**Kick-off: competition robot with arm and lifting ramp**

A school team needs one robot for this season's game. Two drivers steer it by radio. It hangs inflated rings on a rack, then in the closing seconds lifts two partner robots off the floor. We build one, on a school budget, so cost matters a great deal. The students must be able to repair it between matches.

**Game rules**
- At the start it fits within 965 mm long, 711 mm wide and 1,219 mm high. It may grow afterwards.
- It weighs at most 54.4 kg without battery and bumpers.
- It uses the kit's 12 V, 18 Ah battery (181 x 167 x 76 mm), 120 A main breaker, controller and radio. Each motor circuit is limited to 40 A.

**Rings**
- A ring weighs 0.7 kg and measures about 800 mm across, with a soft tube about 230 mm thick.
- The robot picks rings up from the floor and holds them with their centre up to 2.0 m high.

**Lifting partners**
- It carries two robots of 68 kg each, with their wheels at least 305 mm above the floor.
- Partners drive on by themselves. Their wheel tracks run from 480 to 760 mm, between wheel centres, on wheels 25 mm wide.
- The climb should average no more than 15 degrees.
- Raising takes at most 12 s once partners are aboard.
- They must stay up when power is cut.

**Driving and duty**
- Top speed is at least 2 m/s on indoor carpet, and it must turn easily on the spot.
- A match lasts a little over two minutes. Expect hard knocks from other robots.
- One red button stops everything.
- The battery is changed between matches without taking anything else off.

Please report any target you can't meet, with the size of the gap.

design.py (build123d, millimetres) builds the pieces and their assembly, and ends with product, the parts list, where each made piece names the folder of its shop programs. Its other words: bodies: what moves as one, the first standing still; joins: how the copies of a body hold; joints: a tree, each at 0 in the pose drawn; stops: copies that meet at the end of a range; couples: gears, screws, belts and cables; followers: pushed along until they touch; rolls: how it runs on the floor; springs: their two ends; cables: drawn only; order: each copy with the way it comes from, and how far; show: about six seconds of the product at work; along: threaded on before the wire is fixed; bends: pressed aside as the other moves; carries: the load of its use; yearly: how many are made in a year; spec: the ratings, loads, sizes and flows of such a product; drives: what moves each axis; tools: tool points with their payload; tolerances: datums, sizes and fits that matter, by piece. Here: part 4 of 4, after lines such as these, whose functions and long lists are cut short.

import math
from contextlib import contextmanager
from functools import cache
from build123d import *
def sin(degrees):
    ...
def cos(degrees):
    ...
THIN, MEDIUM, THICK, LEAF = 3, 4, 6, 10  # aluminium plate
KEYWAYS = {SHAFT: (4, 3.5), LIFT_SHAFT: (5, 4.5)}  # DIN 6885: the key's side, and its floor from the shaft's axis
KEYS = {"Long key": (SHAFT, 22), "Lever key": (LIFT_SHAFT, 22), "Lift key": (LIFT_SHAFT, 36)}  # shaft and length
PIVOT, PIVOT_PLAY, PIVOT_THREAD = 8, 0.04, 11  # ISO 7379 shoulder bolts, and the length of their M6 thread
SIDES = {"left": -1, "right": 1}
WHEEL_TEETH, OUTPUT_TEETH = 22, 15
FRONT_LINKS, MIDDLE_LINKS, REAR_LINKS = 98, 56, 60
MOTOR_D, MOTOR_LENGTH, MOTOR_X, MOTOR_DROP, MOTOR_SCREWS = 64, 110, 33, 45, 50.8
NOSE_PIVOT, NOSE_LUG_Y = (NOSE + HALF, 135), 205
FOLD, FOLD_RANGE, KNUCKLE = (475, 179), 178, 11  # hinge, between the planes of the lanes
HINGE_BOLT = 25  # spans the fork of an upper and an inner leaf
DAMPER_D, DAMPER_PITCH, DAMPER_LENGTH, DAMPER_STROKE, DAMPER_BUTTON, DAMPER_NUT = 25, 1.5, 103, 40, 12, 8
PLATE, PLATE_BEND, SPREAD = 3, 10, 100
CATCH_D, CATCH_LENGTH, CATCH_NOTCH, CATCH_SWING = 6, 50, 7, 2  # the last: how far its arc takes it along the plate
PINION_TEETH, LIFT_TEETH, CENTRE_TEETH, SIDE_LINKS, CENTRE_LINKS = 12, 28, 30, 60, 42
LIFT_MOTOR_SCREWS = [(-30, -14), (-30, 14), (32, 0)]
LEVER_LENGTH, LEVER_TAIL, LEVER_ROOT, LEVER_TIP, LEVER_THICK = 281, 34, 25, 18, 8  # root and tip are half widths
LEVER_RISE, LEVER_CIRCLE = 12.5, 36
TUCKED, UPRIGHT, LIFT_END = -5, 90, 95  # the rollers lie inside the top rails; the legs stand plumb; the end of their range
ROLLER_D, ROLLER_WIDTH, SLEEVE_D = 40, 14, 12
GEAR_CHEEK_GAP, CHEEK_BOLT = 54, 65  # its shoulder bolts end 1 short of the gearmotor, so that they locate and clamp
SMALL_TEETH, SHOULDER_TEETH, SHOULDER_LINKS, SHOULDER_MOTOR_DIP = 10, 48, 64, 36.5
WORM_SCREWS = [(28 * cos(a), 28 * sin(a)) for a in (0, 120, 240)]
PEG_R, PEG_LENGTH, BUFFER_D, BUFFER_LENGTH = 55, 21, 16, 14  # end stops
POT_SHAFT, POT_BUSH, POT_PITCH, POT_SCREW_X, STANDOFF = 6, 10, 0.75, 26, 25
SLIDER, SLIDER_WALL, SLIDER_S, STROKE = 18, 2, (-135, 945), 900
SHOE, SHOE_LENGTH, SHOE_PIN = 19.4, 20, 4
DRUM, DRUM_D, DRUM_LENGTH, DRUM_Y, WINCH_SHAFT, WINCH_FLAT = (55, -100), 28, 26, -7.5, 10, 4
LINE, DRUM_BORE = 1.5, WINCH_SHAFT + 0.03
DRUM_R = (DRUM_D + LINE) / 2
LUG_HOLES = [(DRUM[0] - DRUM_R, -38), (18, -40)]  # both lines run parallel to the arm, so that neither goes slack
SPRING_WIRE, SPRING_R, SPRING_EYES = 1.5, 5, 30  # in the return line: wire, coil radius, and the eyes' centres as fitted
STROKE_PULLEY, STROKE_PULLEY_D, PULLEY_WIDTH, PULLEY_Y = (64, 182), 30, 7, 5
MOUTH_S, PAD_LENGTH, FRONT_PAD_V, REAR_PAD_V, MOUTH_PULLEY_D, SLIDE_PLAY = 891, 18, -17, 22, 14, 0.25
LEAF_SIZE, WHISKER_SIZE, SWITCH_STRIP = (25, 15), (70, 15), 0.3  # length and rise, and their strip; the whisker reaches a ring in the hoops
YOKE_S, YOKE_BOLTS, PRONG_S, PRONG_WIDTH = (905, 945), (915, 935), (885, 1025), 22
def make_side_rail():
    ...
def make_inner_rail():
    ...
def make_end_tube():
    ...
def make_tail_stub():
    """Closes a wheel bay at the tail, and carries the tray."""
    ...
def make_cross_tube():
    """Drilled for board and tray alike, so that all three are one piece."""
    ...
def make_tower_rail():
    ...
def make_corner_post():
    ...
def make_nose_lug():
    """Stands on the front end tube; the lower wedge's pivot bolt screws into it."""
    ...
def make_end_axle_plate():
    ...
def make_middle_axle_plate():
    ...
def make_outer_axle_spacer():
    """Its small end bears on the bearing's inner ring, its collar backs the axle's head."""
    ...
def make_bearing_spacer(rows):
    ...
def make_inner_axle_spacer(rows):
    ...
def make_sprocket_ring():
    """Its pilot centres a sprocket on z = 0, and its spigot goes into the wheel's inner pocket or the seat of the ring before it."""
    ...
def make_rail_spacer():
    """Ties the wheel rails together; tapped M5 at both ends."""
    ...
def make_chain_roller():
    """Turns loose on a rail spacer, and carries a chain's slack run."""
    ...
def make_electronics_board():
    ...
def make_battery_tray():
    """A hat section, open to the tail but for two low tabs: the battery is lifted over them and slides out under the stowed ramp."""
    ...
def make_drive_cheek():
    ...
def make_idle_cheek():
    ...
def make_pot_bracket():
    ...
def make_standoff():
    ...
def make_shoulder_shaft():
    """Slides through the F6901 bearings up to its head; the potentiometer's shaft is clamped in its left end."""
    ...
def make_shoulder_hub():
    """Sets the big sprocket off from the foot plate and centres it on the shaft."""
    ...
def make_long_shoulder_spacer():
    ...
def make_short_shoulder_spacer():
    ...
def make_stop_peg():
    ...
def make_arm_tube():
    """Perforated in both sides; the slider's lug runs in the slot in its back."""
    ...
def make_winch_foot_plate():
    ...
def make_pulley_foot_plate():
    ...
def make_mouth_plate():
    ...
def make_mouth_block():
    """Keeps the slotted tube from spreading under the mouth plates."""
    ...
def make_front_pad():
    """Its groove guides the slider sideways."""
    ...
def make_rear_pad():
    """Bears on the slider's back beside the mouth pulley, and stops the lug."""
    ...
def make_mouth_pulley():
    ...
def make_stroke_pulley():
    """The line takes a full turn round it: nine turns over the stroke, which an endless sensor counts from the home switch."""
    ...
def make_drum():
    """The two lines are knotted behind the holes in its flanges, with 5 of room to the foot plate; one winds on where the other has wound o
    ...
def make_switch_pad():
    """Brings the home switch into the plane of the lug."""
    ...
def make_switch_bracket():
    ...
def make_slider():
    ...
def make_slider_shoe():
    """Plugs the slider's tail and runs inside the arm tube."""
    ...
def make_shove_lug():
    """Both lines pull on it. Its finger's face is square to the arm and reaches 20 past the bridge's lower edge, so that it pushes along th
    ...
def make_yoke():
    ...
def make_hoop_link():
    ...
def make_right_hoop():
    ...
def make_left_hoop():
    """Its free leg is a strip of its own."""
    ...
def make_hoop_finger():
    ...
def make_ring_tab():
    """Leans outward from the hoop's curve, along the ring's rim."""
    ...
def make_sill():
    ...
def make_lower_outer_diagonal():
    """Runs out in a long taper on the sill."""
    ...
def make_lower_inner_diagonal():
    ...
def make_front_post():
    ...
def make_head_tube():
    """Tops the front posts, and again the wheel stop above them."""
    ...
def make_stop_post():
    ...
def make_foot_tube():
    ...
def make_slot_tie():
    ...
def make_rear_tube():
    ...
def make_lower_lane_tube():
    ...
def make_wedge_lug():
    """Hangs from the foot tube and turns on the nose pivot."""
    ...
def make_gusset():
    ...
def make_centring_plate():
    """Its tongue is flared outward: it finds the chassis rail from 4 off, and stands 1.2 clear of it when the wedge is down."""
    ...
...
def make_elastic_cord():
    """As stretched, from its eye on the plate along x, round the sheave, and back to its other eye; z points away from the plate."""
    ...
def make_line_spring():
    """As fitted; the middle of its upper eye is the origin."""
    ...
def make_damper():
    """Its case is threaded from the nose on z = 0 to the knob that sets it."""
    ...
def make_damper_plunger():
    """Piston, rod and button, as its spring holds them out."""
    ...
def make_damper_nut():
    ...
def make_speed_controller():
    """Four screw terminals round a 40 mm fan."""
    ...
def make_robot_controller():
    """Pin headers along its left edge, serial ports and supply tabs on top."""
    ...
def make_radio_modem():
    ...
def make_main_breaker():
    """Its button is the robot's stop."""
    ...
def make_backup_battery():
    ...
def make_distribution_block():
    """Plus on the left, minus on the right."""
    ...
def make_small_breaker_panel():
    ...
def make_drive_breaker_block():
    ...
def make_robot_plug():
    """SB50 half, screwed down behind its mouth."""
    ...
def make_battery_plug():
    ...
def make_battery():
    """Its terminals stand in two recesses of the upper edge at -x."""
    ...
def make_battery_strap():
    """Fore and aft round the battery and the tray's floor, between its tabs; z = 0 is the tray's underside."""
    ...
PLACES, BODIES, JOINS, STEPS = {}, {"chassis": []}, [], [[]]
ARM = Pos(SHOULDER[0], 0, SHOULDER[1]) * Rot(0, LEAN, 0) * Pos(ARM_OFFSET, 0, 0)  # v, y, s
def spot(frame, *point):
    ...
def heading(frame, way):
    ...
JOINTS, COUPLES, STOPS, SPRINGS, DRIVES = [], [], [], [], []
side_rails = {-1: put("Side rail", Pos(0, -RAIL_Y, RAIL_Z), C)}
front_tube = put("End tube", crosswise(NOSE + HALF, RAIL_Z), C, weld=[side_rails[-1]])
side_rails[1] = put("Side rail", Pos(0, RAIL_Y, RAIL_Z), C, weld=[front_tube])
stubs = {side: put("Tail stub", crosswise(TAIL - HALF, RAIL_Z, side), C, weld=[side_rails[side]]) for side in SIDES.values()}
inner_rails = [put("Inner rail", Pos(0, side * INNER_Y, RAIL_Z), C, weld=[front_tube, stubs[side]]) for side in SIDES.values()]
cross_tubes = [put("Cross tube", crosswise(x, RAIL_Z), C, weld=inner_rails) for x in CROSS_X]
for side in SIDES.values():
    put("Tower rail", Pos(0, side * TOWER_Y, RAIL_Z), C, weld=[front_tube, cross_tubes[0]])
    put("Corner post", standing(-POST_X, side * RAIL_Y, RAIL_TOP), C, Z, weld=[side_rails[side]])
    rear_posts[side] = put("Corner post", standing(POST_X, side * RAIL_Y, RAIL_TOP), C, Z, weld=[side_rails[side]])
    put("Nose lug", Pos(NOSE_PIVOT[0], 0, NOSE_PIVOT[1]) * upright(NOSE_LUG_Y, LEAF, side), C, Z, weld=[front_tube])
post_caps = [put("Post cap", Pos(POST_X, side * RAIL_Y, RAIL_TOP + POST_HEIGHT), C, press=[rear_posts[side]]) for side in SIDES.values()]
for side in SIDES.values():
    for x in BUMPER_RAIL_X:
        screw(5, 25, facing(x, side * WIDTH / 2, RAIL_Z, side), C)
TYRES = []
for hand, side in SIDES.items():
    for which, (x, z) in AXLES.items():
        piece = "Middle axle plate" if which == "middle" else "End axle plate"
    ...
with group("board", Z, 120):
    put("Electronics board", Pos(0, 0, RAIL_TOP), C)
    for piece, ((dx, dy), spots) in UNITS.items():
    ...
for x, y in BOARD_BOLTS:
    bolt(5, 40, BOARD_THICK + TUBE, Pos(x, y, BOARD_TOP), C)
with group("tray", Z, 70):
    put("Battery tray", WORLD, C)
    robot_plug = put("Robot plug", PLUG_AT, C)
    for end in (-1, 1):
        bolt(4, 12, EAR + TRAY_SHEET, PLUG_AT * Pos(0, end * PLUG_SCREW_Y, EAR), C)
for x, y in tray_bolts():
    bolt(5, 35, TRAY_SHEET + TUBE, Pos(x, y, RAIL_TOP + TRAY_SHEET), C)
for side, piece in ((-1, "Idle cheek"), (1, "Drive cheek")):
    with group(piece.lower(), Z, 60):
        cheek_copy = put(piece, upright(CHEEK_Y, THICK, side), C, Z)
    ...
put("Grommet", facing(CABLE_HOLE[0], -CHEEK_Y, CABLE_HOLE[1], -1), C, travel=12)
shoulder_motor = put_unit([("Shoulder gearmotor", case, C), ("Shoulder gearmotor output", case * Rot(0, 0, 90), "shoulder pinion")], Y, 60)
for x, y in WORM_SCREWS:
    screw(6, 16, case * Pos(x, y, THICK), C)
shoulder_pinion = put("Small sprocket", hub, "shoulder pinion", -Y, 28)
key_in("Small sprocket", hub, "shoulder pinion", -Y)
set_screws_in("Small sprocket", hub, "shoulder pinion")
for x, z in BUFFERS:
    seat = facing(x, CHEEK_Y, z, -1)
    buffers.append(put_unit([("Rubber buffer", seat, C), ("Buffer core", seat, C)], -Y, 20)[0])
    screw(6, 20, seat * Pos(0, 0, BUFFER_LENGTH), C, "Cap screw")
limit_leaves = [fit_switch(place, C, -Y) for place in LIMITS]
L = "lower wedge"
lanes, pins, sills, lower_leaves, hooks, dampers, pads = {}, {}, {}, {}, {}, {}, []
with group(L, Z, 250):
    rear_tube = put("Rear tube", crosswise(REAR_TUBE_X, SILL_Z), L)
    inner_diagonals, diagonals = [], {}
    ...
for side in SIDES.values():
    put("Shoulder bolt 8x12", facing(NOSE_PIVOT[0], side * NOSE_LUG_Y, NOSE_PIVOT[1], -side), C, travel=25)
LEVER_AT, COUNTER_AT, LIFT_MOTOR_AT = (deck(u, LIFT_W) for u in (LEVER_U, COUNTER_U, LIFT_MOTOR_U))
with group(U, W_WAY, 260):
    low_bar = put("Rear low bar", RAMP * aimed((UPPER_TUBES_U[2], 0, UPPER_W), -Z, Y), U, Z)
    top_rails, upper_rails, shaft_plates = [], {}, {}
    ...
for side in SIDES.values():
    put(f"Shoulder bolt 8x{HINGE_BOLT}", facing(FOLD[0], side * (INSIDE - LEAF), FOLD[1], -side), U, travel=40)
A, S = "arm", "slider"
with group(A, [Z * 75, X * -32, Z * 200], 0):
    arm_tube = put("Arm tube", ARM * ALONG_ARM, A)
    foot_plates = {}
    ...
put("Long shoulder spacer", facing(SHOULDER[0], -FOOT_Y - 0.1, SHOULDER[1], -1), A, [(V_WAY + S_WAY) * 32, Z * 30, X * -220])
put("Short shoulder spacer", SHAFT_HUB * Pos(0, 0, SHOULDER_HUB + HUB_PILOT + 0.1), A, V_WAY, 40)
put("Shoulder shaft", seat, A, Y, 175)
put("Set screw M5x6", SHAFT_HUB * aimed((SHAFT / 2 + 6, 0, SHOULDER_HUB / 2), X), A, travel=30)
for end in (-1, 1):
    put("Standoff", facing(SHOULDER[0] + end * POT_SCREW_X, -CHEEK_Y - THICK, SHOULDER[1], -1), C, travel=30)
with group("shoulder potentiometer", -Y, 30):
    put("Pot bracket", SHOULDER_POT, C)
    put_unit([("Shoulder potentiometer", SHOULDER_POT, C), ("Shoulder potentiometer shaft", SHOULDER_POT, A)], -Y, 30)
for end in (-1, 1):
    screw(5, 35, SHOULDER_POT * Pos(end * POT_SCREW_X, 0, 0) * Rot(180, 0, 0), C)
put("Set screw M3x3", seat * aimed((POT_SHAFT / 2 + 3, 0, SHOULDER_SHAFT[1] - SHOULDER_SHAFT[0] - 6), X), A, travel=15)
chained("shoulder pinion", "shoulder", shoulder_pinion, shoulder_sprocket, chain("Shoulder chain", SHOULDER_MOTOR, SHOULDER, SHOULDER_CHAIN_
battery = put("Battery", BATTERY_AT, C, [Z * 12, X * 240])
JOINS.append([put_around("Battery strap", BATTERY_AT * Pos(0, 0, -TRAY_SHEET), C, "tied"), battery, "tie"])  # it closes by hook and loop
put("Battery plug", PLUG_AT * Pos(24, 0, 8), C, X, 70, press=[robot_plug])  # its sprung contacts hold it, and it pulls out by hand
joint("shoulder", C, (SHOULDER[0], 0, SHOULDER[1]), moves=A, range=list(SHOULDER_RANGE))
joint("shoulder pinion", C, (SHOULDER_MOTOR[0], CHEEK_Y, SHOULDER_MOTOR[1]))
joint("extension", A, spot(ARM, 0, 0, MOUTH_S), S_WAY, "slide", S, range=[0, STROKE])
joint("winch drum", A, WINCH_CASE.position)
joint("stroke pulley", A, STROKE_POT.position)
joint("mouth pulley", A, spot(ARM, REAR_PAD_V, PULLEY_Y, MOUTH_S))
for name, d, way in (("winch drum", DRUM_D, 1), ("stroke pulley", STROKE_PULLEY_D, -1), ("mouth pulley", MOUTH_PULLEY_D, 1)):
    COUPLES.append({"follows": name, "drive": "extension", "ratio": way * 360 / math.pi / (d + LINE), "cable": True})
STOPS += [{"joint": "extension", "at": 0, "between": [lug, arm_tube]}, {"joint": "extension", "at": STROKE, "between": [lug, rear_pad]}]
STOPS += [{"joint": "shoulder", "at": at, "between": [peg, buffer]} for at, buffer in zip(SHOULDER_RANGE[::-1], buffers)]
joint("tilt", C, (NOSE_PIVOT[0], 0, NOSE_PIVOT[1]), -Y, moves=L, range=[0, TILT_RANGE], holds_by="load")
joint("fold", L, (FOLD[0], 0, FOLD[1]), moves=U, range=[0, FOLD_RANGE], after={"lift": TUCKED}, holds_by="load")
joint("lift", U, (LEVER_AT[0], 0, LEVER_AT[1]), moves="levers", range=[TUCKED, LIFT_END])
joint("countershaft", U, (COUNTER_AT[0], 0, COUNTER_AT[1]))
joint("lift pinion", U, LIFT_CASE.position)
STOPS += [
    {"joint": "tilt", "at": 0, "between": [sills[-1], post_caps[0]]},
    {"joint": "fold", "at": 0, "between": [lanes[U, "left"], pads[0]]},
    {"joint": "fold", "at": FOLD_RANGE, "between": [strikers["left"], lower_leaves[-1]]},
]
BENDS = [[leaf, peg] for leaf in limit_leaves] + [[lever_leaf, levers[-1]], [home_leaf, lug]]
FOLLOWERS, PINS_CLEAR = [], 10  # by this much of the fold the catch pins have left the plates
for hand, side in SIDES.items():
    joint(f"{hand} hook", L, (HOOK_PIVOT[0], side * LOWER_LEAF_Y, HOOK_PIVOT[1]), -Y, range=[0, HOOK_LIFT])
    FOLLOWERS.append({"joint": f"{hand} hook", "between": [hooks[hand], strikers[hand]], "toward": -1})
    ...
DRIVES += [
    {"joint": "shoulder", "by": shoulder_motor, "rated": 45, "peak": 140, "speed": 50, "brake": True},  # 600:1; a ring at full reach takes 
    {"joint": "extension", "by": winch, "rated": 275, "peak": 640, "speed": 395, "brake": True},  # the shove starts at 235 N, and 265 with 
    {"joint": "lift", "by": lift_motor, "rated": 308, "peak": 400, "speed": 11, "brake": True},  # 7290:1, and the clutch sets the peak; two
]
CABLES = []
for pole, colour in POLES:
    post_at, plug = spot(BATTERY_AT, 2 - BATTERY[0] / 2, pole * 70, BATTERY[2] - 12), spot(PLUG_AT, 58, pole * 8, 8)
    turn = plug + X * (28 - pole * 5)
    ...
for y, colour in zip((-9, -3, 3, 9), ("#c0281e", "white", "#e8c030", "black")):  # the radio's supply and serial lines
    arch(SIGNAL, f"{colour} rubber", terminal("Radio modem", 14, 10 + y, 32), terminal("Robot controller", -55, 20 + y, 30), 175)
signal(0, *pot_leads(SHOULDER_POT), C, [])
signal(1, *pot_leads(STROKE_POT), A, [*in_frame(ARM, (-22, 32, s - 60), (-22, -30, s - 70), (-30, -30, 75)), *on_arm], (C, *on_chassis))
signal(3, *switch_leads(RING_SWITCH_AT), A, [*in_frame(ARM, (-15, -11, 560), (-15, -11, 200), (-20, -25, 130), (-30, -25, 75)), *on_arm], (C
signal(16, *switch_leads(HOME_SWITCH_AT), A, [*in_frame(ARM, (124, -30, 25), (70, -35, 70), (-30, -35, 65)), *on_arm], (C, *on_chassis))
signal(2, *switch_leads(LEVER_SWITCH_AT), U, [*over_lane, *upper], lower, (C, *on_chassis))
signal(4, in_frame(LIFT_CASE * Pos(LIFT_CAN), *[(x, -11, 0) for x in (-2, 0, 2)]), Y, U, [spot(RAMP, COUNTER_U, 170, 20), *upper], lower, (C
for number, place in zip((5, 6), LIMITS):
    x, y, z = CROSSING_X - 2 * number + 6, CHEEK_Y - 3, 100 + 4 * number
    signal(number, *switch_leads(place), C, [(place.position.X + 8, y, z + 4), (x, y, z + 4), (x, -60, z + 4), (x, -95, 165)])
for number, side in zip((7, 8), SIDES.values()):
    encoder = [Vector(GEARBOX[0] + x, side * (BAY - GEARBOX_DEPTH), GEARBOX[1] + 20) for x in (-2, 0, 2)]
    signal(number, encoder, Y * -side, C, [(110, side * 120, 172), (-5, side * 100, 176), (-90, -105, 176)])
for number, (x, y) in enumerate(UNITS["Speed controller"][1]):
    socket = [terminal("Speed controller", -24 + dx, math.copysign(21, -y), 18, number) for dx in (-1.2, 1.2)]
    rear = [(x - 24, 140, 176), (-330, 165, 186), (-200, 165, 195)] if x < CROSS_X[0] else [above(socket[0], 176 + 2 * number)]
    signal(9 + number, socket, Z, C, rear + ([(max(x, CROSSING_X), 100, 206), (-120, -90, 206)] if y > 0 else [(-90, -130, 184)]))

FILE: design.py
# Braided HMPE line that breaks at 2.5 kN. The hoist line runs from the drum's back, once round the stroke pulley and over the mouth pulley to the lug;
# the return line is wound the other way and ends on a spring that keeps both at 50 N. Its tail runs on, 8 slack, through the spring to the lug,
# and takes a stall. That tail and the turns on the drum are undrawn
LINE_Y, MOUTH_R, STROKE_R = PULLEY_Y + PULLEY_WIDTH / 2, (MOUTH_PULLEY_D + LINE) / 2, (STROKE_PULLEY_D + LINE) / 2
STROKE_V, WRAP = STROKE_PULLEY[0] - STROKE_R, LINE + 0.2
HOIST = [  # body, v, y, s, and the heading in v and s
    ("winch drum", DRUM[0] + DRUM_R, LINE_Y, DRUM[1], 0, 1),
    (A, DRUM[0] + DRUM_R - 2, LINE_Y, DRUM[1] + 25, -0.076, 1),
    (A, STROKE_V + 1.5, LINE_Y - WRAP / 2, STROKE_PULLEY[1] - 20, -0.076, 1),
    *[("stroke pulley" if a == 180 else A, STROKE_PULLEY[0] - STROKE_R * cos(a), LINE_Y + WRAP * (a / 360 - 0.5), STROKE_PULLEY[1] + STROKE_R * sin(a), sin(a), cos(a)) for a in range(0, 361, 45)],
    (A, STROKE_V - 0.5, LINE_Y + WRAP / 2, STROKE_PULLEY[1] + 20, -0.025, 1),
    *[("mouth pulley" if a == 90 else A, REAR_PAD_V + MOUTH_R * cos(a), LINE_Y, MOUTH_S + MOUTH_R * sin(a), -sin(a), cos(a)) for a in range(0, 181, 45)],
    (S, LUG_HOLES[1][0], (MEDIUM + LINE) / 2, LUG_HOLES[1][1], 0, -1),
]
RETURN = [(body, LUG_HOLES[0][0], 0, s, 0, 1) for body, s in (("winch drum", DRUM[1]), (S, SPRING_S - SPRING_EYES - SPRING_R))]
for line in (HOIST, RETURN):
    CABLES.append({"d": LINE, "finish": "light grey plastic", "through": [[body, list(spot(ARM, v, y, s)), list(heading(ARM, (dv, 0, ds)))] for body, v, y, s, dv, ds in line]})


def deck_tilt(lift):
    """The tilt at which the rollers of the open ramp stand on the floor."""
    roller = Vector(LEVER_AT) + Vector(-LEVER_LENGTH, 0).rotate(Axis.Z, -LEVER_RISE - lift)
    span = Vector(FOLD) + (roller - Vector(FOLD)).rotate(Axis.Z, -FOLD_RANGE) - Vector(NOSE_PIVOT)
    return round(math.degrees(math.asin((ROLLER_D / 2 + 1 - NOSE_PIVOT[1]) / span.length) - math.atan2(span.Y, span.X)), 2)


SHOVE_START = {"shoulder": 44.8, "extension": 400}
SHOVE = [(5, 40.6, 416), (PINS_CLEAR, 37.2, 436), (20, 32.3, 492), (30, 29.8, 560), (45, 29.1, 673), (60, 30.7, 784), (75, 33.8, 890)]  # fold, shoulder, extension
DAMPED_FROM = 132
PLATES = [f"{hand} {wedge} plate" for hand in SIDES for wedge in ("lower", "upper")]
SHOW = [
    {"move": {"roll": 300, "shoulder": -115}, "seconds": 1},
    {"move": {"roll": 0, "shoulder": -35, "extension": STROKE}, "seconds": 1},
    {"move": {**SHOVE_START, "extension": 330, "lift": TUCKED}, "seconds": 0.9},  # the finger comes down between slot tie and bridge
    {"move": SHOVE_START, "seconds": 0.2},
    *[{"move": {"fold": fold, "shoulder": shoulder, "extension": out, **dict.fromkeys(PLATES, SPREAD * (fold > PINS_CLEAR))}, "seconds": 0.16, "steady": True} for fold, shoulder, out in SHOVE],
    {"move": {"fold": DAMPED_FROM, "shoulder": 0, "extension": 500}, "seconds": 0.4, "steady": True},
    {"move": {"fold": FOLD_RANGE, "shoulder": -60, "extension": 0}, "seconds": 0.7},
    *[{"move": {"lift": lift, "tilt": deck_tilt(lift)}, "seconds": 0.12, "steady": True} for lift in range(0, UPRIGHT + 1, 10)],
]

if __name__ == "__main__":
    assembly = Compound(children=[
        *[at * make_side_rail() for at in PLACES["Side rail"]],  # Side rail
        *[at * make_end_tube() for at in PLACES["End tube"]],  # End tube
        *[at * make_tail_stub() for at in PLACES["Tail stub"]],  # Tail stub
        *[at * make_inner_rail() for at in PLACES["Inner rail"]],  # Inner rail
        *[at * make_cross_tube() for at in PLACES["Cross tube"]],  # Cross tube
        *[at * make_tower_rail() for at in PLACES["Tower rail"]],  # Tower rail
        *[at * make_corner_post() for at in PLACES["Corner post"]],  # Corner post
        *[at * make_nose_lug() for at in PLACES["Nose lug"]],  # Nose lug
        *[at * make_post_cap() for at in PLACES["Post cap"]],  # Post cap
        *[at * make_button_screw(5, 25) for at in PLACES["Button screw M5x25"]],  # Button screw M5x25
        *[at * make_end_axle_plate() for at in PLACES["End axle plate"]],  # End axle plate
        *[at * make_button_screw(5, 35) for at in PLACES["Button screw M5x35"]],  # Button screw M5x35
        *[at * make_lock_nut(5) for at in PLACES["Lock nut M5"]],  # Lock nut M5
        *[at * make_middle_axle_plate() for at in PLACES["Middle axle plate"]],  # Middle axle plate
        *[at * make_drive_gearbox() for at in PLACES["Drive gearbox"]],  # Drive gearbox
        *[at * make_gearbox_output() for at in PLACES["Gearbox output"]],  # Gearbox output
        *[at * make_cluster_gear() for at in PLACES["Cluster gear"]],  # Cluster gear
        *[at * make_motor_pinion() for at in PLACES["Motor pinion"]],  # Motor pinion
        *[at * make_drive_motor() for at in PLACES["Drive motor"]],  # Drive motor
        *[at * make_motor_rotor() for at in PLACES["Motor rotor"]],  # Motor rotor
        *[at * make_button_screw(5, 16) for at in PLACES["Button screw M5x16"]],  # Button screw M5x16
        *[at * make_output_sprocket() for at in PLACES["Output sprocket"]],  # Output sprocket
        *[at * make_key(*KEYS["Long key"]) for at in PLACES["Long key"]],  # Long key
        *[at * make_set_screw(5, 6) for at in PLACES["Set screw M5x6"]],  # Set screw M5x6
        *[at * make_wheel() for at in PLACES["Wheel"]],  # Wheel
        *[at * make_tread() for at in PLACES["Tread"]],  # Tread
        *[at * make_wheel_bearing_outer() for at in PLACES["Wheel bearing outer"]],  # Wheel bearing outer
        *[at * make_wheel_bearing_inner() for at in PLACES["Wheel bearing inner"]],  # Wheel bearing inner
        *[at * make_bearing_spacer(1) for at in PLACES["End bearing spacer"]],  # End bearing spacer
        *[at * make_bearing_spacer(2) for at in PLACES["Middle bearing spacer"]],  # Middle bearing spacer
        *[at * make_sprocket_ring() for at in PLACES["Sprocket ring"]],  # Sprocket ring
        *[at * make_wheel_sprocket() for at in PLACES["Wheel sprocket"]],  # Wheel sprocket
        *[at * make_tapping_screw(32) for at in PLACES["Tapping screw 4.2x32"]],  # Tapping screw 4.2x32
        *[at * make_inner_axle_spacer(1) for at in PLACES["End axle spacer"]],  # End axle spacer
        *[at * make_inner_axle_spacer(2) for at in PLACES["Middle axle spacer"]],  # Middle axle spacer
        *[at * make_outer_axle_spacer() for at in PLACES["Outer axle spacer"]],  # Outer axle spacer
        *[at * make_cap_screw(10, 110) for at in PLACES["Cap screw M10x110"]],  # Cap screw M10x110
        *[at * make_lock_nut(10) for at in PLACES["Lock nut M10"]],  # Lock nut M10
        *[at * make_tapping_screw(45) for at in PLACES["Tapping screw 4.2x45"]],  # Tapping screw 4.2x45
        *[at * make_rail_spacer() for at in PLACES["Rail spacer"]],  # Rail spacer
        *[at * make_chain_roller() for at in PLACES["Chain roller"]],  # Chain roller
        *[at * make_chain(WHEEL_TEETH, WHEEL_TEETH, FRONT_LINKS) for at in PLACES["Front chain"]],  # Front chain
        *[at * make_chain(OUTPUT_TEETH, WHEEL_TEETH, MIDDLE_LINKS) for at in PLACES["Middle chain"]],  # Middle chain
        *[at * make_chain(OUTPUT_TEETH, WHEEL_TEETH, REAR_LINKS) for at in PLACES["Rear chain"]],  # Rear chain
        *[at * make_electronics_board() for at in PLACES["Electronics board"]],  # Electronics board
        *[at * make_speed_controller() for at in PLACES["Speed controller"]],  # Speed controller
        *[at * make_button_screw(4, 16) for at in PLACES["Button screw M4x16"]],  # Button screw M4x16
        *[at * make_lock_nut(4) for at in PLACES["Lock nut M4"]],  # Lock nut M4
        *[at * make_robot_controller() for at in PLACES["Robot controller"]],  # Robot controller
        *[at * make_radio_modem() for at in PLACES["Radio modem"]],  # Radio modem
        *[at * make_main_breaker() for at in PLACES["Main breaker"]],  # Main breaker
        *[at * make_backup_battery() for at in PLACES["Backup battery"]],  # Backup battery
        *[at * make_distribution_block() for at in PLACES["Distribution block"]],  # Distribution block
        *[at * make_small_breaker_panel() for at in PLACES["Small breaker panel"]],  # Small breaker panel
        *[at * make_drive_breaker_block() for at in PLACES["Drive breaker block"]],  # Drive breaker block
        *[at * make_robot_plug() for at in PLACES["Robot plug"]],  # Robot plug
        *[at * make_button_screw(5, 40) for at in PLACES["Button screw M5x40"]],  # Button screw M5x40
        *[at * make_battery_tray() for at in PLACES["Battery tray"]],  # Battery tray
        *[at * make_battery() for at in PLACES["Battery"]],  # Battery
        *[at * make_battery_strap() for at in PLACES["Battery strap"]],  # Battery strap
        *[at * make_battery_plug() for at in PLACES["Battery plug"]],  # Battery plug
        *[at * make_idle_cheek() for at in PLACES["Idle cheek"]],  # Idle cheek
        *[at * make_shoulder_bearing_outer() for at in PLACES["Shoulder bearing outer"]],  # Shoulder bearing outer
        *[at * make_shoulder_bearing_inner() for at in PLACES["Shoulder bearing inner"]],  # Shoulder bearing inner
        *[at * make_drive_cheek() for at in PLACES["Drive cheek"]],  # Drive cheek
        *[at * make_grommet() for at in PLACES["Grommet"]],  # Grommet
        *[at * make_shoulder_gearmotor() for at in PLACES["Shoulder gearmotor"]],  # Shoulder gearmotor
        *[at * make_shoulder_gearmotor_output() for at in PLACES["Shoulder gearmotor output"]],  # Shoulder gearmotor output
        *[at * make_button_screw(6, 16) for at in PLACES["Button screw M6x16"]],  # Button screw M6x16
        *[at * make_small_sprocket() for at in PLACES["Small sprocket"]],  # Small sprocket
        *[at * make_set_screw(4, 5) for at in PLACES["Set screw M4x5"]],  # Set screw M4x5
        *[at * make_rubber_buffer() for at in PLACES["Rubber buffer"]],  # Rubber buffer
        *[at * make_buffer_core() for at in PLACES["Buffer core"]],  # Buffer core
        *[at * make_cap_screw(6, 20) for at in PLACES["Cap screw M6x20"]],  # Cap screw M6x20
        *[at * make_microswitch() for at in PLACES["Microswitch"]],  # Microswitch
        *[at * make_switch_leaf(*LEAF_SIZE) for at in PLACES["Switch leaf"]],  # Switch leaf
        *[at * make_button_screw(3, 14) for at in PLACES["Button screw M3x14"]],  # Button screw M3x14
        *[at * make_rear_tube() for at in PLACES["Rear tube"]],  # Rear tube
        *[at * make_sill() for at in PLACES["Sill"]],  # Sill
        *[at * make_foot_tube() for at in PLACES["Foot tube"]],  # Foot tube
        *[at * make_front_post() for at in PLACES["Front post"]],  # Front post
        *[at * make_head_tube() for at in PLACES["Head tube"]],  # Head tube
        *[at * make_lower_outer_diagonal() for at in PLACES["Lower outer diagonal"]],  # Lower outer diagonal
        *[at * make_lower_inner_diagonal() for at in PLACES["Lower inner diagonal"]],  # Lower inner diagonal
        *[at * make_lower_lane_tube() for at in PLACES["Lower lane tube"]],  # Lower lane tube
        *[at * make_stop_post() for at in PLACES["Stop post"]],  # Stop post
        *[at * make_gusset() for at in PLACES["Gusset"]],  # Gusset
        *[at * make_wedge_lug() for at in PLACES["Wedge lug"]],  # Wedge lug
        *[at * make_lower_leaf() for at in PLACES["Lower leaf"]],  # Lower leaf
        *[at * make_damper_bracket() for at in PLACES["Damper bracket"]],  # Damper bracket
        *[at * make_slot_tie() for at in PLACES["Slot tie"]],  # Slot tie
        *[at * make_centring_plate() for at in PLACES["Centring plate"]],  # Centring plate
        *[at * make_damper() for at in PLACES["Damper"]],  # Damper
        *[at * make_damper_plunger() for at in PLACES["Damper plunger"]],  # Damper plunger
        *[at * make_damper_nut() for at in PLACES["Damper nut"]],  # Damper nut
        *[at * make_rest_pad() for at in PLACES["Rest pad"]],  # Rest pad
        *[at * make_cord_spool() for at in PLACES["Cord spool"]],  # Cord spool
        *[at * make_cord_sheave() for at in PLACES["Cord sheave"]],  # Cord sheave
        *[at * make_lane_plate("lower", -1) for at in PLACES["Left lower lane plate"]],  # Left lower lane plate
        *[at * make_lane_plate("lower", 1) for at in PLACES["Right lower lane plate"]],  # Right lower lane plate
        *[at * make_plate_guide() for at in PLACES["Plate guide"]],  # Plate guide
        *[at * make_button_screw(4, 30) for at in PLACES["Button screw M4x30"]],  # Button screw M4x30
        *[at * make_spring_pin(CATCH_D, CATCH_LENGTH) for at in PLACES["Catch pin"]],  # Catch pin
        *[at * make_elastic_cord() for at in PLACES["Elastic cord"]],  # Elastic cord
        *[at * make_latch_hook() for at in PLACES["Latch hook"]],  # Latch hook
        *[at * make_shoulder_bolt(6) for at in PLACES["Shoulder bolt 8x6"]],  # Shoulder bolt 8x6
        *[at * make_shoulder_bolt(12) for at in PLACES["Shoulder bolt 8x12"]],  # Shoulder bolt 8x12
        *[at * make_rear_low_bar() for at in PLACES["Rear low bar"]],  # Rear low bar
        *[at * make_upper_outer_diagonal() for at in PLACES["Upper outer diagonal"]],  # Upper outer diagonal
        *[at * make_rear_post() for at in PLACES["Rear post"]],  # Rear post
        *[at * make_lever_shaft_plate() for at in PLACES["Lever shaft plate"]],  # Lever shaft plate
        *[at * make_countershaft_plate() for at in PLACES["Countershaft plate"]],  # Countershaft plate
        *[at * make_top_rail() for at in PLACES["Top rail"]],  # Top rail
        *[at * make_upper_inner_rail() for at in PLACES["Upper inner rail"]],  # Upper inner rail
        *[at * make_front_lane_tube() for at in PLACES["Front lane tube"]],  # Front lane tube
        *[at * make_middle_lane_tube() for at in PLACES["Middle lane tube"]],  # Middle lane tube
        *[at * make_upper_leaf() for at in PLACES["Upper leaf"]],  # Upper leaf
        *[at * make_inner_leaf() for at in PLACES["Inner leaf"]],  # Inner leaf
        *[at * make_horn() for at in PLACES["Horn"]],  # Horn
        *[at * make_bridge() for at in PLACES["Bridge"]],  # Bridge
        *[at * make_spine() for at in PLACES["Spine"]],  # Spine
        *[at * make_rear_top_bar() for at in PLACES["Rear top bar"]],  # Rear top bar
        *[at * make_lane_plate("upper", -1) for at in PLACES["Left upper lane plate"]],  # Left upper lane plate
        *[at * make_lane_plate("upper", 1) for at in PLACES["Right upper lane plate"]],  # Right upper lane plate
        *[at * make_shoulder_bolt(25) for at in PLACES["Shoulder bolt 8x25"]],  # Shoulder bolt 8x25
        *[at * make_flanged_bush() for at in PLACES["Flanged bush"]],  # Flanged bush
        *[at * make_lift_gearmotor() for at in PLACES["Lift gearmotor"]],  # Lift gearmotor
        *[at * make_lift_gearmotor_output() for at in PLACES["Lift gearmotor output"]],  # Lift gearmotor output
        *[at * make_cheek_standoff() for at in PLACES["Cheek standoff"]],  # Cheek standoff
        *[at * make_gear_cheek() for at in PLACES["Gear cheek"]],  # Gear cheek
        *[at * make_shoulder_bolt(CHEEK_BOLT) for at in PLACES["Shoulder bolt 8x65"]],  # Shoulder bolt 8x65
        *[at * make_lift_pinion() for at in PLACES["Lift pinion"]],  # Lift pinion
        *[at * make_centre_sprocket() for at in PLACES["Centre sprocket"]],  # Centre sprocket
        *[at * make_key(*KEYS["Lift key"]) for at in PLACES["Lift key"]],  # Lift key
        *[at * make_thrust_spacer() for at in PLACES["Thrust spacer"]],  # Thrust spacer
        *[at * make_lift_sprocket() for at in PLACES["Lift sprocket"]],  # Lift sprocket
        *[at * make_key(*KEYS["Lever key"]) for at in PLACES["Lever key"]],  # Lever key
        *[at * make_lever() for at in PLACES["Lever"]],  # Lever
        *[at * make_roller() for at in PLACES["Roller"]],  # Roller
        *[at * make_roller_sleeve() for at in PLACES["Roller sleeve"]],  # Roller sleeve
        *[at * make_button_screw(6, 50) for at in PLACES["Button screw M6x50"]],  # Button screw M6x50
        *[at * make_lock_nut(6) for at in PLACES["Lock nut M6"]],  # Lock nut M6
        *[at * make_countershaft() for at in PLACES["Countershaft"]],  # Countershaft
        *[at * make_lever_shaft() for at in PLACES["Lever shaft"]],  # Lever shaft
        *[at * make_chain(PINION_TEETH, CENTRE_TEETH, CENTRE_LINKS, 2) for at in PLACES["Centre chain"]],  # Centre chain
        *[at * make_chain(PINION_TEETH, LIFT_TEETH, SIDE_LINKS, 2, True) for at in PLACES["Side chain"]],  # Side chain
        *[at * make_chain_tensioner() for at in PLACES["Chain tensioner"]],  # Chain tensioner
        *[at * make_button_screw(5, 45) for at in PLACES["Button screw M5x45"]],  # Button screw M5x45
        *[at * make_chain_guide() for at in PLACES["Chain guide"]],  # Chain guide
        *[at * make_button_screw(4, 35) for at in PLACES["Button screw M4x35"]],  # Button screw M4x35
        *[at * make_arm_tube() for at in PLACES["Arm tube"]],  # Arm tube
        *[at * make_winch_foot_plate() for at in PLACES["Winch foot plate"]],  # Winch foot plate
        *[at * make_mouth_plate() for at in PLACES["Mouth plate"]],  # Mouth plate
        *[at * make_pulley_foot_plate() for at in PLACES["Pulley foot plate"]],  # Pulley foot plate
        *[at * make_switch_bracket() for at in PLACES["Switch bracket"]],  # Switch bracket
        *[at * make_switch_pad() for at in PLACES["Switch pad"]],  # Switch pad
        *[at * make_mouth_block() for at in PLACES["Mouth block"]],  # Mouth block
        *[at * make_microswitch() for at in PLACES["Ring switch"]],  # Ring switch
        *[at * make_switch_leaf(*WHISKER_SIZE) for at in PLACES["Whisker"]],  # Whisker
        *[at * make_winch_gearmotor() for at in PLACES["Winch gearmotor"]],  # Winch gearmotor
        *[at * make_winch_gearmotor_output() for at in PLACES["Winch gearmotor output"]],  # Winch gearmotor output
        *[at * make_button_screw(5, 12) for at in PLACES["Button screw M5x12"]],  # Button screw M5x12
        *[at * make_drum() for at in PLACES["Drum"]],  # Drum
        *[at * make_potentiometer() for at in PLACES["Stroke sensor"]],  # Stroke sensor
        *[at * make_potentiometer_shaft(9) for at in PLACES["Stroke sensor shaft"]],  # Stroke sensor shaft
        *[at * make_stroke_pulley() for at in PLACES["Stroke pulley"]],  # Stroke pulley
        *[at * make_set_screw(3, 3) for at in PLACES["Set screw M3x3"]],  # Set screw M3x3
        *[at * make_standoff() for at in PLACES["Standoff"]],  # Standoff
        *[at * make_shoulder_hub() for at in PLACES["Shoulder hub"]],  # Shoulder hub
        *[at * make_shoulder_sprocket() for at in PLACES["Shoulder sprocket"]],  # Shoulder sprocket
        *[at * make_stop_peg() for at in PLACES["Stop peg"]],  # Stop peg
        *[at * make_button_screw(6, 16) for at in PLACES["Peg screw with thread lock"]],  # Peg screw with thread lock
        *[at * make_cap_screw(5, 70) for at in PLACES["Cap screw M5x70"]],  # Cap screw M5x70
        *[at * make_slider() for at in PLACES["Slider"]],  # Slider
        *[at * make_shove_lug() for at in PLACES["Shove lug"]],  # Shove lug
        *[at * make_slider_shoe() for at in PLACES["Slider shoe"]],  # Slider shoe
        *[at * make_spring_pin(SHOE_PIN, SLIDER) for at in PLACES["Shoe pin"]],  # Shoe pin
        *[at * make_line_spring() for at in PLACES["Line spring"]],  # Line spring
        *[at * make_front_pad() for at in PLACES["Front pad"]],  # Front pad
        *[at * make_rear_pad() for at in PLACES["Rear pad"]],  # Rear pad
        *[at * make_mouth_pulley() for at in PLACES["Mouth pulley"]],  # Mouth pulley
        *[at * make_cap_screw(5, 40) for at in PLACES["Cap screw M5x40"]],  # Cap screw M5x40
        *[at * make_yoke() for at in PLACES["Yoke"]],  # Yoke
        *[at * make_hoop_link() for at in PLACES["Hoop link"]],  # Hoop link
        *[at * make_left_hoop() for at in PLACES["Left hoop"]],  # Left hoop
        *[at * make_button_screw(5, 20) for at in PLACES["Button screw M5x20"]],  # Button screw M5x20
        *[at * make_ring_tab() for at in PLACES["Ring tab"]],  # Ring tab
        *[at * make_hoop_finger() for at in PLACES["Hoop finger"]],  # Hoop finger
        *[at * make_button_screw(4, 12) for at in PLACES["Button screw M4x12"]],  # Button screw M4x12
        *[at * make_right_hoop() for at in PLACES["Right hoop"]],  # Right hoop
        *[at * make_button_screw(5, 30) for at in PLACES["Button screw M5x30"]],  # Button screw M5x30
        *[at * make_long_shoulder_spacer() for at in PLACES["Long shoulder spacer"]],  # Long shoulder spacer
        *[at * make_short_shoulder_spacer() for at in PLACES["Short shoulder spacer"]],  # Short shoulder spacer
        *[at * make_shoulder_shaft() for at in PLACES["Shoulder shaft"]],  # Shoulder shaft
        *[at * make_pot_bracket() for at in PLACES["Pot bracket"]],  # Pot bracket
        *[at * make_potentiometer() for at in PLACES["Shoulder potentiometer"]],  # Shoulder potentiometer
        *[at * make_potentiometer_shaft(22) for at in PLACES["Shoulder potentiometer shaft"]],  # Shoulder potentiometer shaft
        *[at * make_chain(SMALL_TEETH, SHOULDER_TEETH, SHOULDER_LINKS) for at in PLACES["Shoulder chain"]],  # Shoulder chain
    ])


# ================================================================ pieces
def made(material, finish, *names):
    return {name: {"folder": name.lower().replace(" ", "_"), "material": material, "finish": finish} for name in names}


def bought(what, material, finish, grams, threads=()):
    return {"bought": what, "material": material, "finish": finish, "grams": grams, **({"threads": list(threads)} if threads else {})}


def thread(d, start, end, male=False, pitch=None):
    return {"male": male, "d": d, "pitch": pitch or {4: 0.7, 5: 0.8, 6: 1}[d], "from": list(start), "to": list(end)}


def tapped(d, spots, depth):
    return [thread(d, (x, y, 0), (x, y, -depth)) for x, y in spots]


def hub_threads(name, more=()):
    (hub, _, end, _, (d, _)), (bore, _, top) = HUBS[name], hub_bore(name)
    z = end - SET_SCREW_IN
    return [thread(d, (hub / 2, 0, z), (top + 0.3, 0, z)), thread(d, (0, hub / 2, z), (0, bore, z)), *[thread(6, (x, y, end), (x, y, 0)) for x, y in more]]


STANDARDS = {"Button screw": "ISO7380", "Cap screw": "ISO4762", "Set screw": "ISO4026", "Lock nut": "ISO10511", "Tapping screw": "TAPPING"}


def standard(name):
    kind, size = name.rsplit(" ", 1)
    return {"bought": STANDARDS[kind] + " " + size, "finish": "zinc steel"}


STEEL, BLACK, DARK = "steel C45", "black plastic", "blackened steel"
GEARBOX_NAME = "spur gearbox 12:1 for two CIM motors, with gear-tooth encoder"
SHOULDER_MOTOR_NAME = "self-locking worm gear motor 12 V 125:1 with bearing nose, 40 rpm, 10.5 N m rated, 32 N m stall"
WINCH_NAME = "self-locking worm gear motor 12 V 50:1, 255 rpm free, 4.7 N m rated at 145 rpm and 25 A, 11 N m stall"
# The lift's 550 motor gives 0.137 N m at 13,800 rpm and 25 A, and its gears pass 35 %.
LIFT_MOTOR_NAME = "self-locking planetary and worm gear motor 12 V 1250:1 with Hall encoder, 15 rpm free, 60 N m rated at 11 rpm and 25 A, slip clutch at 78 N m"
DAMPER_NAME = f"adjustable hydraulic shock absorber M{DAMPER_D} x {DAMPER_PITCH}, stroke {DAMPER_STROKE}, 100 J, with return spring and button"
SENSOR_NAME = "endless magnetic angle sensor 5 V, analogue"
DRIVE_MOTOR_NAME = "CIM brushed motor 12 V 337 W, 5310 rpm, 2.4 N m stall"
SWITCH_NAME, RING_SWITCH_NAME = "V3 limit microswitch with leaf, 5 A", "V3 microswitch with whisker, 5 A"
BUFFER_NAME = f"rubber buffer bush {BUFFER_D} x {BUFFER_LENGTH} on a steel core for M6"
WHEEL_NAME = "6 inch wheel with 22 mm bearing pockets and moulded-on tread"
POT_THREAD = [thread(POT_BUSH, (0, 0, 0), (0, 0, MEDIUM), True, POT_PITCH)]
PIECES = {
    **made("aluminium 6061-T6", "aluminium",
           "Side rail", "End tube", "Tail stub", "Inner rail", "Cross tube", "Tower rail", "Corner post", "Nose lug", "End axle plate", "Middle axle plate",
           "Outer axle spacer", "End bearing spacer", "Middle bearing spacer", "End axle spacer", "Middle axle spacer", "Sprocket ring",
           "Damper bracket", "Horn", "Switch pad", "Idle cheek", "Drive cheek", "Pot bracket", "Standoff",
           "Shoulder hub", "Long shoulder spacer", "Short shoulder spacer", "Stop peg", "Arm tube", "Winch foot plate", "Pulley foot plate",
           "Mouth plate", "Mouth block", "Switch bracket", "Stroke pulley", "Drum", "Slider", "Shove lug", "Yoke", "Hoop link", "Left hoop", "Right hoop",
           "Hoop finger", "Rear tube", "Sill", "Foot tube", "Front post", "Head tube", "Lower outer diagonal", "Lower inner diagonal", "Lower lane tube",
           "Stop post", "Gusset", "Wedge lug", "Lower leaf", "Slot tie", "Rear low bar", "Upper outer diagonal", "Rear post",
           "Lever shaft plate", "Countershaft plate", "Top rail", "Upper inner rail", "Front lane tube", "Middle lane tube", "Upper leaf", "Rear top bar",
           "Bridge", "Spine", "Gear cheek", "Cheek standoff", "Lever", "Inner leaf", "Rail spacer", "Cord spool",
           "Left lower lane plate", "Right lower lane plate", "Left upper lane plate", "Right upper lane plate"),
    **made("aluminium 5052-H32", "aluminium", "Battery tray", "Centring plate", "Ring tab"),
    **made("alloy steel 42CrMo4", "steel", "Countershaft", "Lever shaft", "Shoulder shaft"),
    **made("wear steel 450 HB", "steel", "Latch hook"),
    **made("stainless steel 304", "stainless steel", "Roller sleeve"),
    **made("brass C360", "brass", "Plate guide"),
    **made("acetal (POM)", "white plastic", "Thrust spacer", "Chain guide", "Slider shoe", "Front pad", "Rear pad", "Mouth pulley", "Chain tensioner", "Chain roller", "Cord sheave"),
    **made("acetal (POM)", BLACK, "Roller"),
    **made("rubber", "black rubber", "Rest pad"),
    **made("plywood", "plywood", "Electronics board"),

    **{name: standard(name) for name in PLACES if name.startswith(tuple(STANDARDS))},
    "Peg screw with thread lock": standard("Button screw M6x16"),
    **{f"Shoulder bolt 8x{n}": bought(f"ISO 7379 shoulder bolt 8 x {n}, M6, with thread lock", "alloy steel 42CrMo4", "steel", 7 + 0.4 * n, [thread(6, (0, 0, 0), (0, 0, -PIVOT_THREAD), True)]) for n in (6, 12, HINGE_BOLT, CHEEK_BOLT)},
    "Catch pin": bought(f"ISO 8752 slotted spring pin {CATCH_D} x {CATCH_LENGTH}", "spring steel", "steel", 7),
    "Shoe pin": bought(f"ISO 8752 slotted spring pin {SHOE_PIN} x {SLIDER}", "spring steel", "steel", 1),
    **{name: bought(f"DIN 6885 parallel key {key} x {key} x {length}, form B", STEEL, "steel", round(key * key * length / 127, 1))
       for name, (shaft, length) in KEYS.items() for key in KEYWAYS[shaft][:1]},
    "Wheel bearing outer": {"bought": "BEARING 6900"},
    "Wheel bearing inner": {"bought": "BEARING 6900"},
    "Shoulder bearing outer": bought("flanged ball bearing F6901, 12 x 24 x 6", "bearing steel 100Cr6", "steel", 9),
    "Shoulder bearing inner": bought("flanged ball bearing F6901, 12 x 24 x 6", "bearing steel 100Cr6", "steel", 4),
    "Flanged bush": bought("flanged plain bearing 15 x 21 x 12, oil-filled sintered iron", "sintered steel", "steel", 18),
    "Grommet": bought("rubber grommet for a 22 mm hole in 6 mm plate", "rubber", "black rubber", 3),
    "Post cap": bought("ribbed end plug for 25 x 25 tube", "PA6", "white plastic", 4),
    "Rubber buffer": bought(BUFFER_NAME, "rubber", "black rubber", 2),
    "Buffer core": bought(BUFFER_NAME, "mild steel S235", "zinc steel", 7),
    "Elastic cord": bought("latex elastic cord 6 mm with eyes, 150 long, 0.35 N/mm, for 100 % stretch", "rubber NR", "black rubber", 6),
    "Line spring": bought("extension spring 1.5 x 11.5 with closed eyes, free length 35, 5.6 N/mm", "spring steel", "steel", 5),
    "Damper": bought(DAMPER_NAME, STEEL, DARK, 300, [thread(DAMPER_D, (0, 0, 0), (0, 0, -DAMPER_LENGTH), True, DAMPER_PITCH)]),
    "Damper plunger": bought(DAMPER_NAME, "alloy steel 42CrMo4", "steel", 45),
    "Damper nut": bought(f"lock nut M{DAMPER_D} x {DAMPER_PITCH}, 32 across flats", STEEL, DARK, 25, [thread(DAMPER_D, (0, 0, 0), (0, 0, DAMPER_NUT), False, DAMPER_PITCH)]),
    "Wheel": bought(WHEEL_NAME, "PC", BLACK, 150),
    "Tread": bought(WHEEL_NAME, "TPE", "#d5d8e0 rubber", 100),
    "Wheel sprocket": bought("plate sprocket ANSI 35, 22 teeth", STEEL, DARK, 85),
    "Shoulder sprocket": bought("plate sprocket ANSI 35, 48 teeth", STEEL, DARK, 430),
    "Output sprocket": bought("double sprocket ANSI 35, 15 teeth, 12 mm keyed bore", STEEL, DARK, 185, hub_threads("Output sprocket")),
    "Small sprocket": bought("hub sprocket ANSI 35, 10 teeth, 12 mm keyed bore", STEEL, DARK, 58, hub_threads("Small sprocket")),
    "Lift pinion": bought("double sprocket ANSI 35-2, 12 teeth, 15 mm keyed bore", STEEL, DARK, 155, hub_threads("Lift pinion")),
    "Centre sprocket": bought("double sprocket ANSI 35-2, 30 teeth, 15 mm bore with two keyways", STEEL, DARK, 545, hub_threads("Centre sprocket")),
    "Lift sprocket": bought("double sprocket ANSI 35-2, 28 teeth, 15 mm keyed bore, four M6 holes", "aluminium 7075-T6", "aluminium", 205, hub_threads("Lift sprocket", lever_screws())),
    **{f"{name} chain": bought(f"roller chain ANSI 35, breaking load 11 kN, {links} links", STEEL, DARK, round(links * 3.1)) for name, links in (
        ("Front", FRONT_LINKS), ("Middle", MIDDLE_LINKS), ("Rear", REAR_LINKS), ("Shoulder", SHOULDER_LINKS))},
    **{f"{name} chain": bought(f"double roller chain ANSI 35-2, breaking load 22 kN, {links} links with a press-fit joining link", STEEL, DARK, round(links * 6.2))
       for name, links in (("Centre", CENTRE_LINKS), ("Side", SIDE_LINKS))},
    "Drive gearbox": bought(GEARBOX_NAME, "aluminium 6061-T6", "aluminium", 950, tapped(5, GEARBOX_SCREWS, 14)),
    "Gearbox output": bought(GEARBOX_NAME, "alloy steel 42CrMo4", "steel", 340),
    "Cluster gear": bought(GEARBOX_NAME, "alloy steel 42CrMo4", "steel", 205),
    "Motor pinion": bought(GEARBOX_NAME, "alloy steel 42CrMo4", "steel", 8),
    "Drive motor": bought(DRIVE_MOTOR_NAME, STEEL, "black paint", 780, tapped(5, [(0, -MOTOR_SCREWS / 2), (0, MOTOR_SCREWS / 2)], 10)),
    "Motor rotor": bought(DRIVE_MOTOR_NAME, STEEL, "steel", 490),
    "Shoulder gearmotor": bought(SHOULDER_MOTOR_NAME, "aluminium A380", "dark grey paint", 1450, tapped(6, WORM_SCREWS, 14)),
    "Shoulder gearmotor output": bought(SHOULDER_MOTOR_NAME, STEEL, "steel", 50),
    "Winch gearmotor": bought(WINCH_NAME, "aluminium A380", "dark grey paint", 725, tapped(5, WORM_SCREWS, 14)),
    "Winch gearmotor output": bought(WINCH_NAME, STEEL, "steel", 25),
    "Lift gearmotor": bought(LIFT_MOTOR_NAME, "aluminium A380", "zinc steel", 1550, tapped(6, LIFT_MOTOR_SCREWS, 15)),
    "Lift gearmotor output": bought(LIFT_MOTOR_NAME, "alloy steel 42CrMo4", "steel", 135),
    "Stroke sensor": bought(SENSOR_NAME, "PBT-GF30", "#3f5fd0 plastic", 16, POT_THREAD),
    "Stroke sensor shaft": bought(SENSOR_NAME, "stainless steel 304", "steel", 4),
    "Shoulder potentiometer": bought("single-turn potentiometer 10 k", "PBT-GF30", "#3f5fd0 plastic", 14, POT_THREAD),
    "Shoulder potentiometer shaft": bought("single-turn potentiometer 10 k", "stainless steel 304", "steel", 6),
    "Microswitch": bought(SWITCH_NAME, "PBT-GF30", BLACK, 7),
    "Switch leaf": {**bought(SWITCH_NAME, "stainless spring steel 301", "stainless steel", 0.3), "flexible": True},
    "Ring switch": bought(RING_SWITCH_NAME, "PBT-GF30", "light grey plastic", 7),
    "Whisker": {**bought(RING_SWITCH_NAME, "stainless spring steel 301", "stainless steel", 0.7), "flexible": True},
    "Battery": bought("sealed lead battery 12 V 18 Ah", "ABS", "dark grey plastic", 6000),
    "Battery strap": {**bought("hook-and-loop strap 38 mm", "fabric", "black fabric", 25), "flexible": True},
    "Robot plug": bought("SB50 two-pole battery plug, 120 A", "PC", "#c0281e plastic", 45),
    "Battery plug": bought("SB50 two-pole battery plug, 120 A, on the battery's leads", "PC", "#c0281e plastic", 45),
    "Main breaker": bought("main circuit breaker 120 A with red stop button", "PBT-GF30", "#c0281e plastic", 115),
    "Distribution block": bought("two-pole power distribution block 175 A", "PBT-GF30", BLACK, 230),
    "Drive breaker block": bought("four-way Maxi block with 40 A self-resetting breakers, and a minus bar", "PBT-GF30", "#c8501e plastic", 260),
    "Small breaker panel": bought("ATC panel with three 30 A and one 20 A self-resetting breakers, and a minus bar", "PBT-GF30", BLACK, 190),
    "Speed controller": bought("Victor 884 speed controller board 12 V 40 A, cased, with fan", "ABS", BLACK, 115),
    "Robot controller": bought("IFI robot controller board 12 V, 16 PWM outputs, 16 analogue and 18 digital lines, cased", "ABS", BLACK, 310),
    "Radio modem": bought("radio modem 900 MHz with aerial", "ABS", "#3f5fd0 plastic", 120),
    "Backup battery": bought("NiCd backup pack 7.2 V 0.7 Ah in its holder", "ABS", "dark grey plastic", 160),
}

product = {
    "name": "FRC competition robot with ring arm and lifting ramp",
    "yearly": 1,
    "pieces": PIECES,
    "bodies": BODIES,
    "joins": JOINS,
    "joints": JOINTS,
    "stops": STOPS,
    "couples": COUPLES,
    "followers": FOLLOWERS,
    "bends": BENDS,
    "springs": SPRINGS,
    "drives": DRIVES,
    "rolls": {"along": [-1, 0, 0], "wheels": TYRES},
    "tools": [{"on": yoke, "at": list(spot(ARM, -SLIDER / 2 - MEDIUM, 0, YOKE_S[1] - 5)), "payload_kg": 0.7}],  # the ring lies in the hoops beyond the yoke
    "cables": CABLES,
    "order": STEPS[0],
    "show": SHOW,
    "carries": [{"on": [lanes[L, hand] for hand in SIDES], "newtons": 667}],
    "tolerances": {"together": [["Spine", "Gear cheek"]]},
    "spec": {
        "grams": 60400,
        "size": [965, 711, None],
        "volts": 12,
        "watts": 1400,
        "loads": [{"joint": "shoulder", "newton_metres": 40}, {"joint": "extension", "newtons": 265}, {"joint": "lift", "newton_metres": 290}],
    },
}
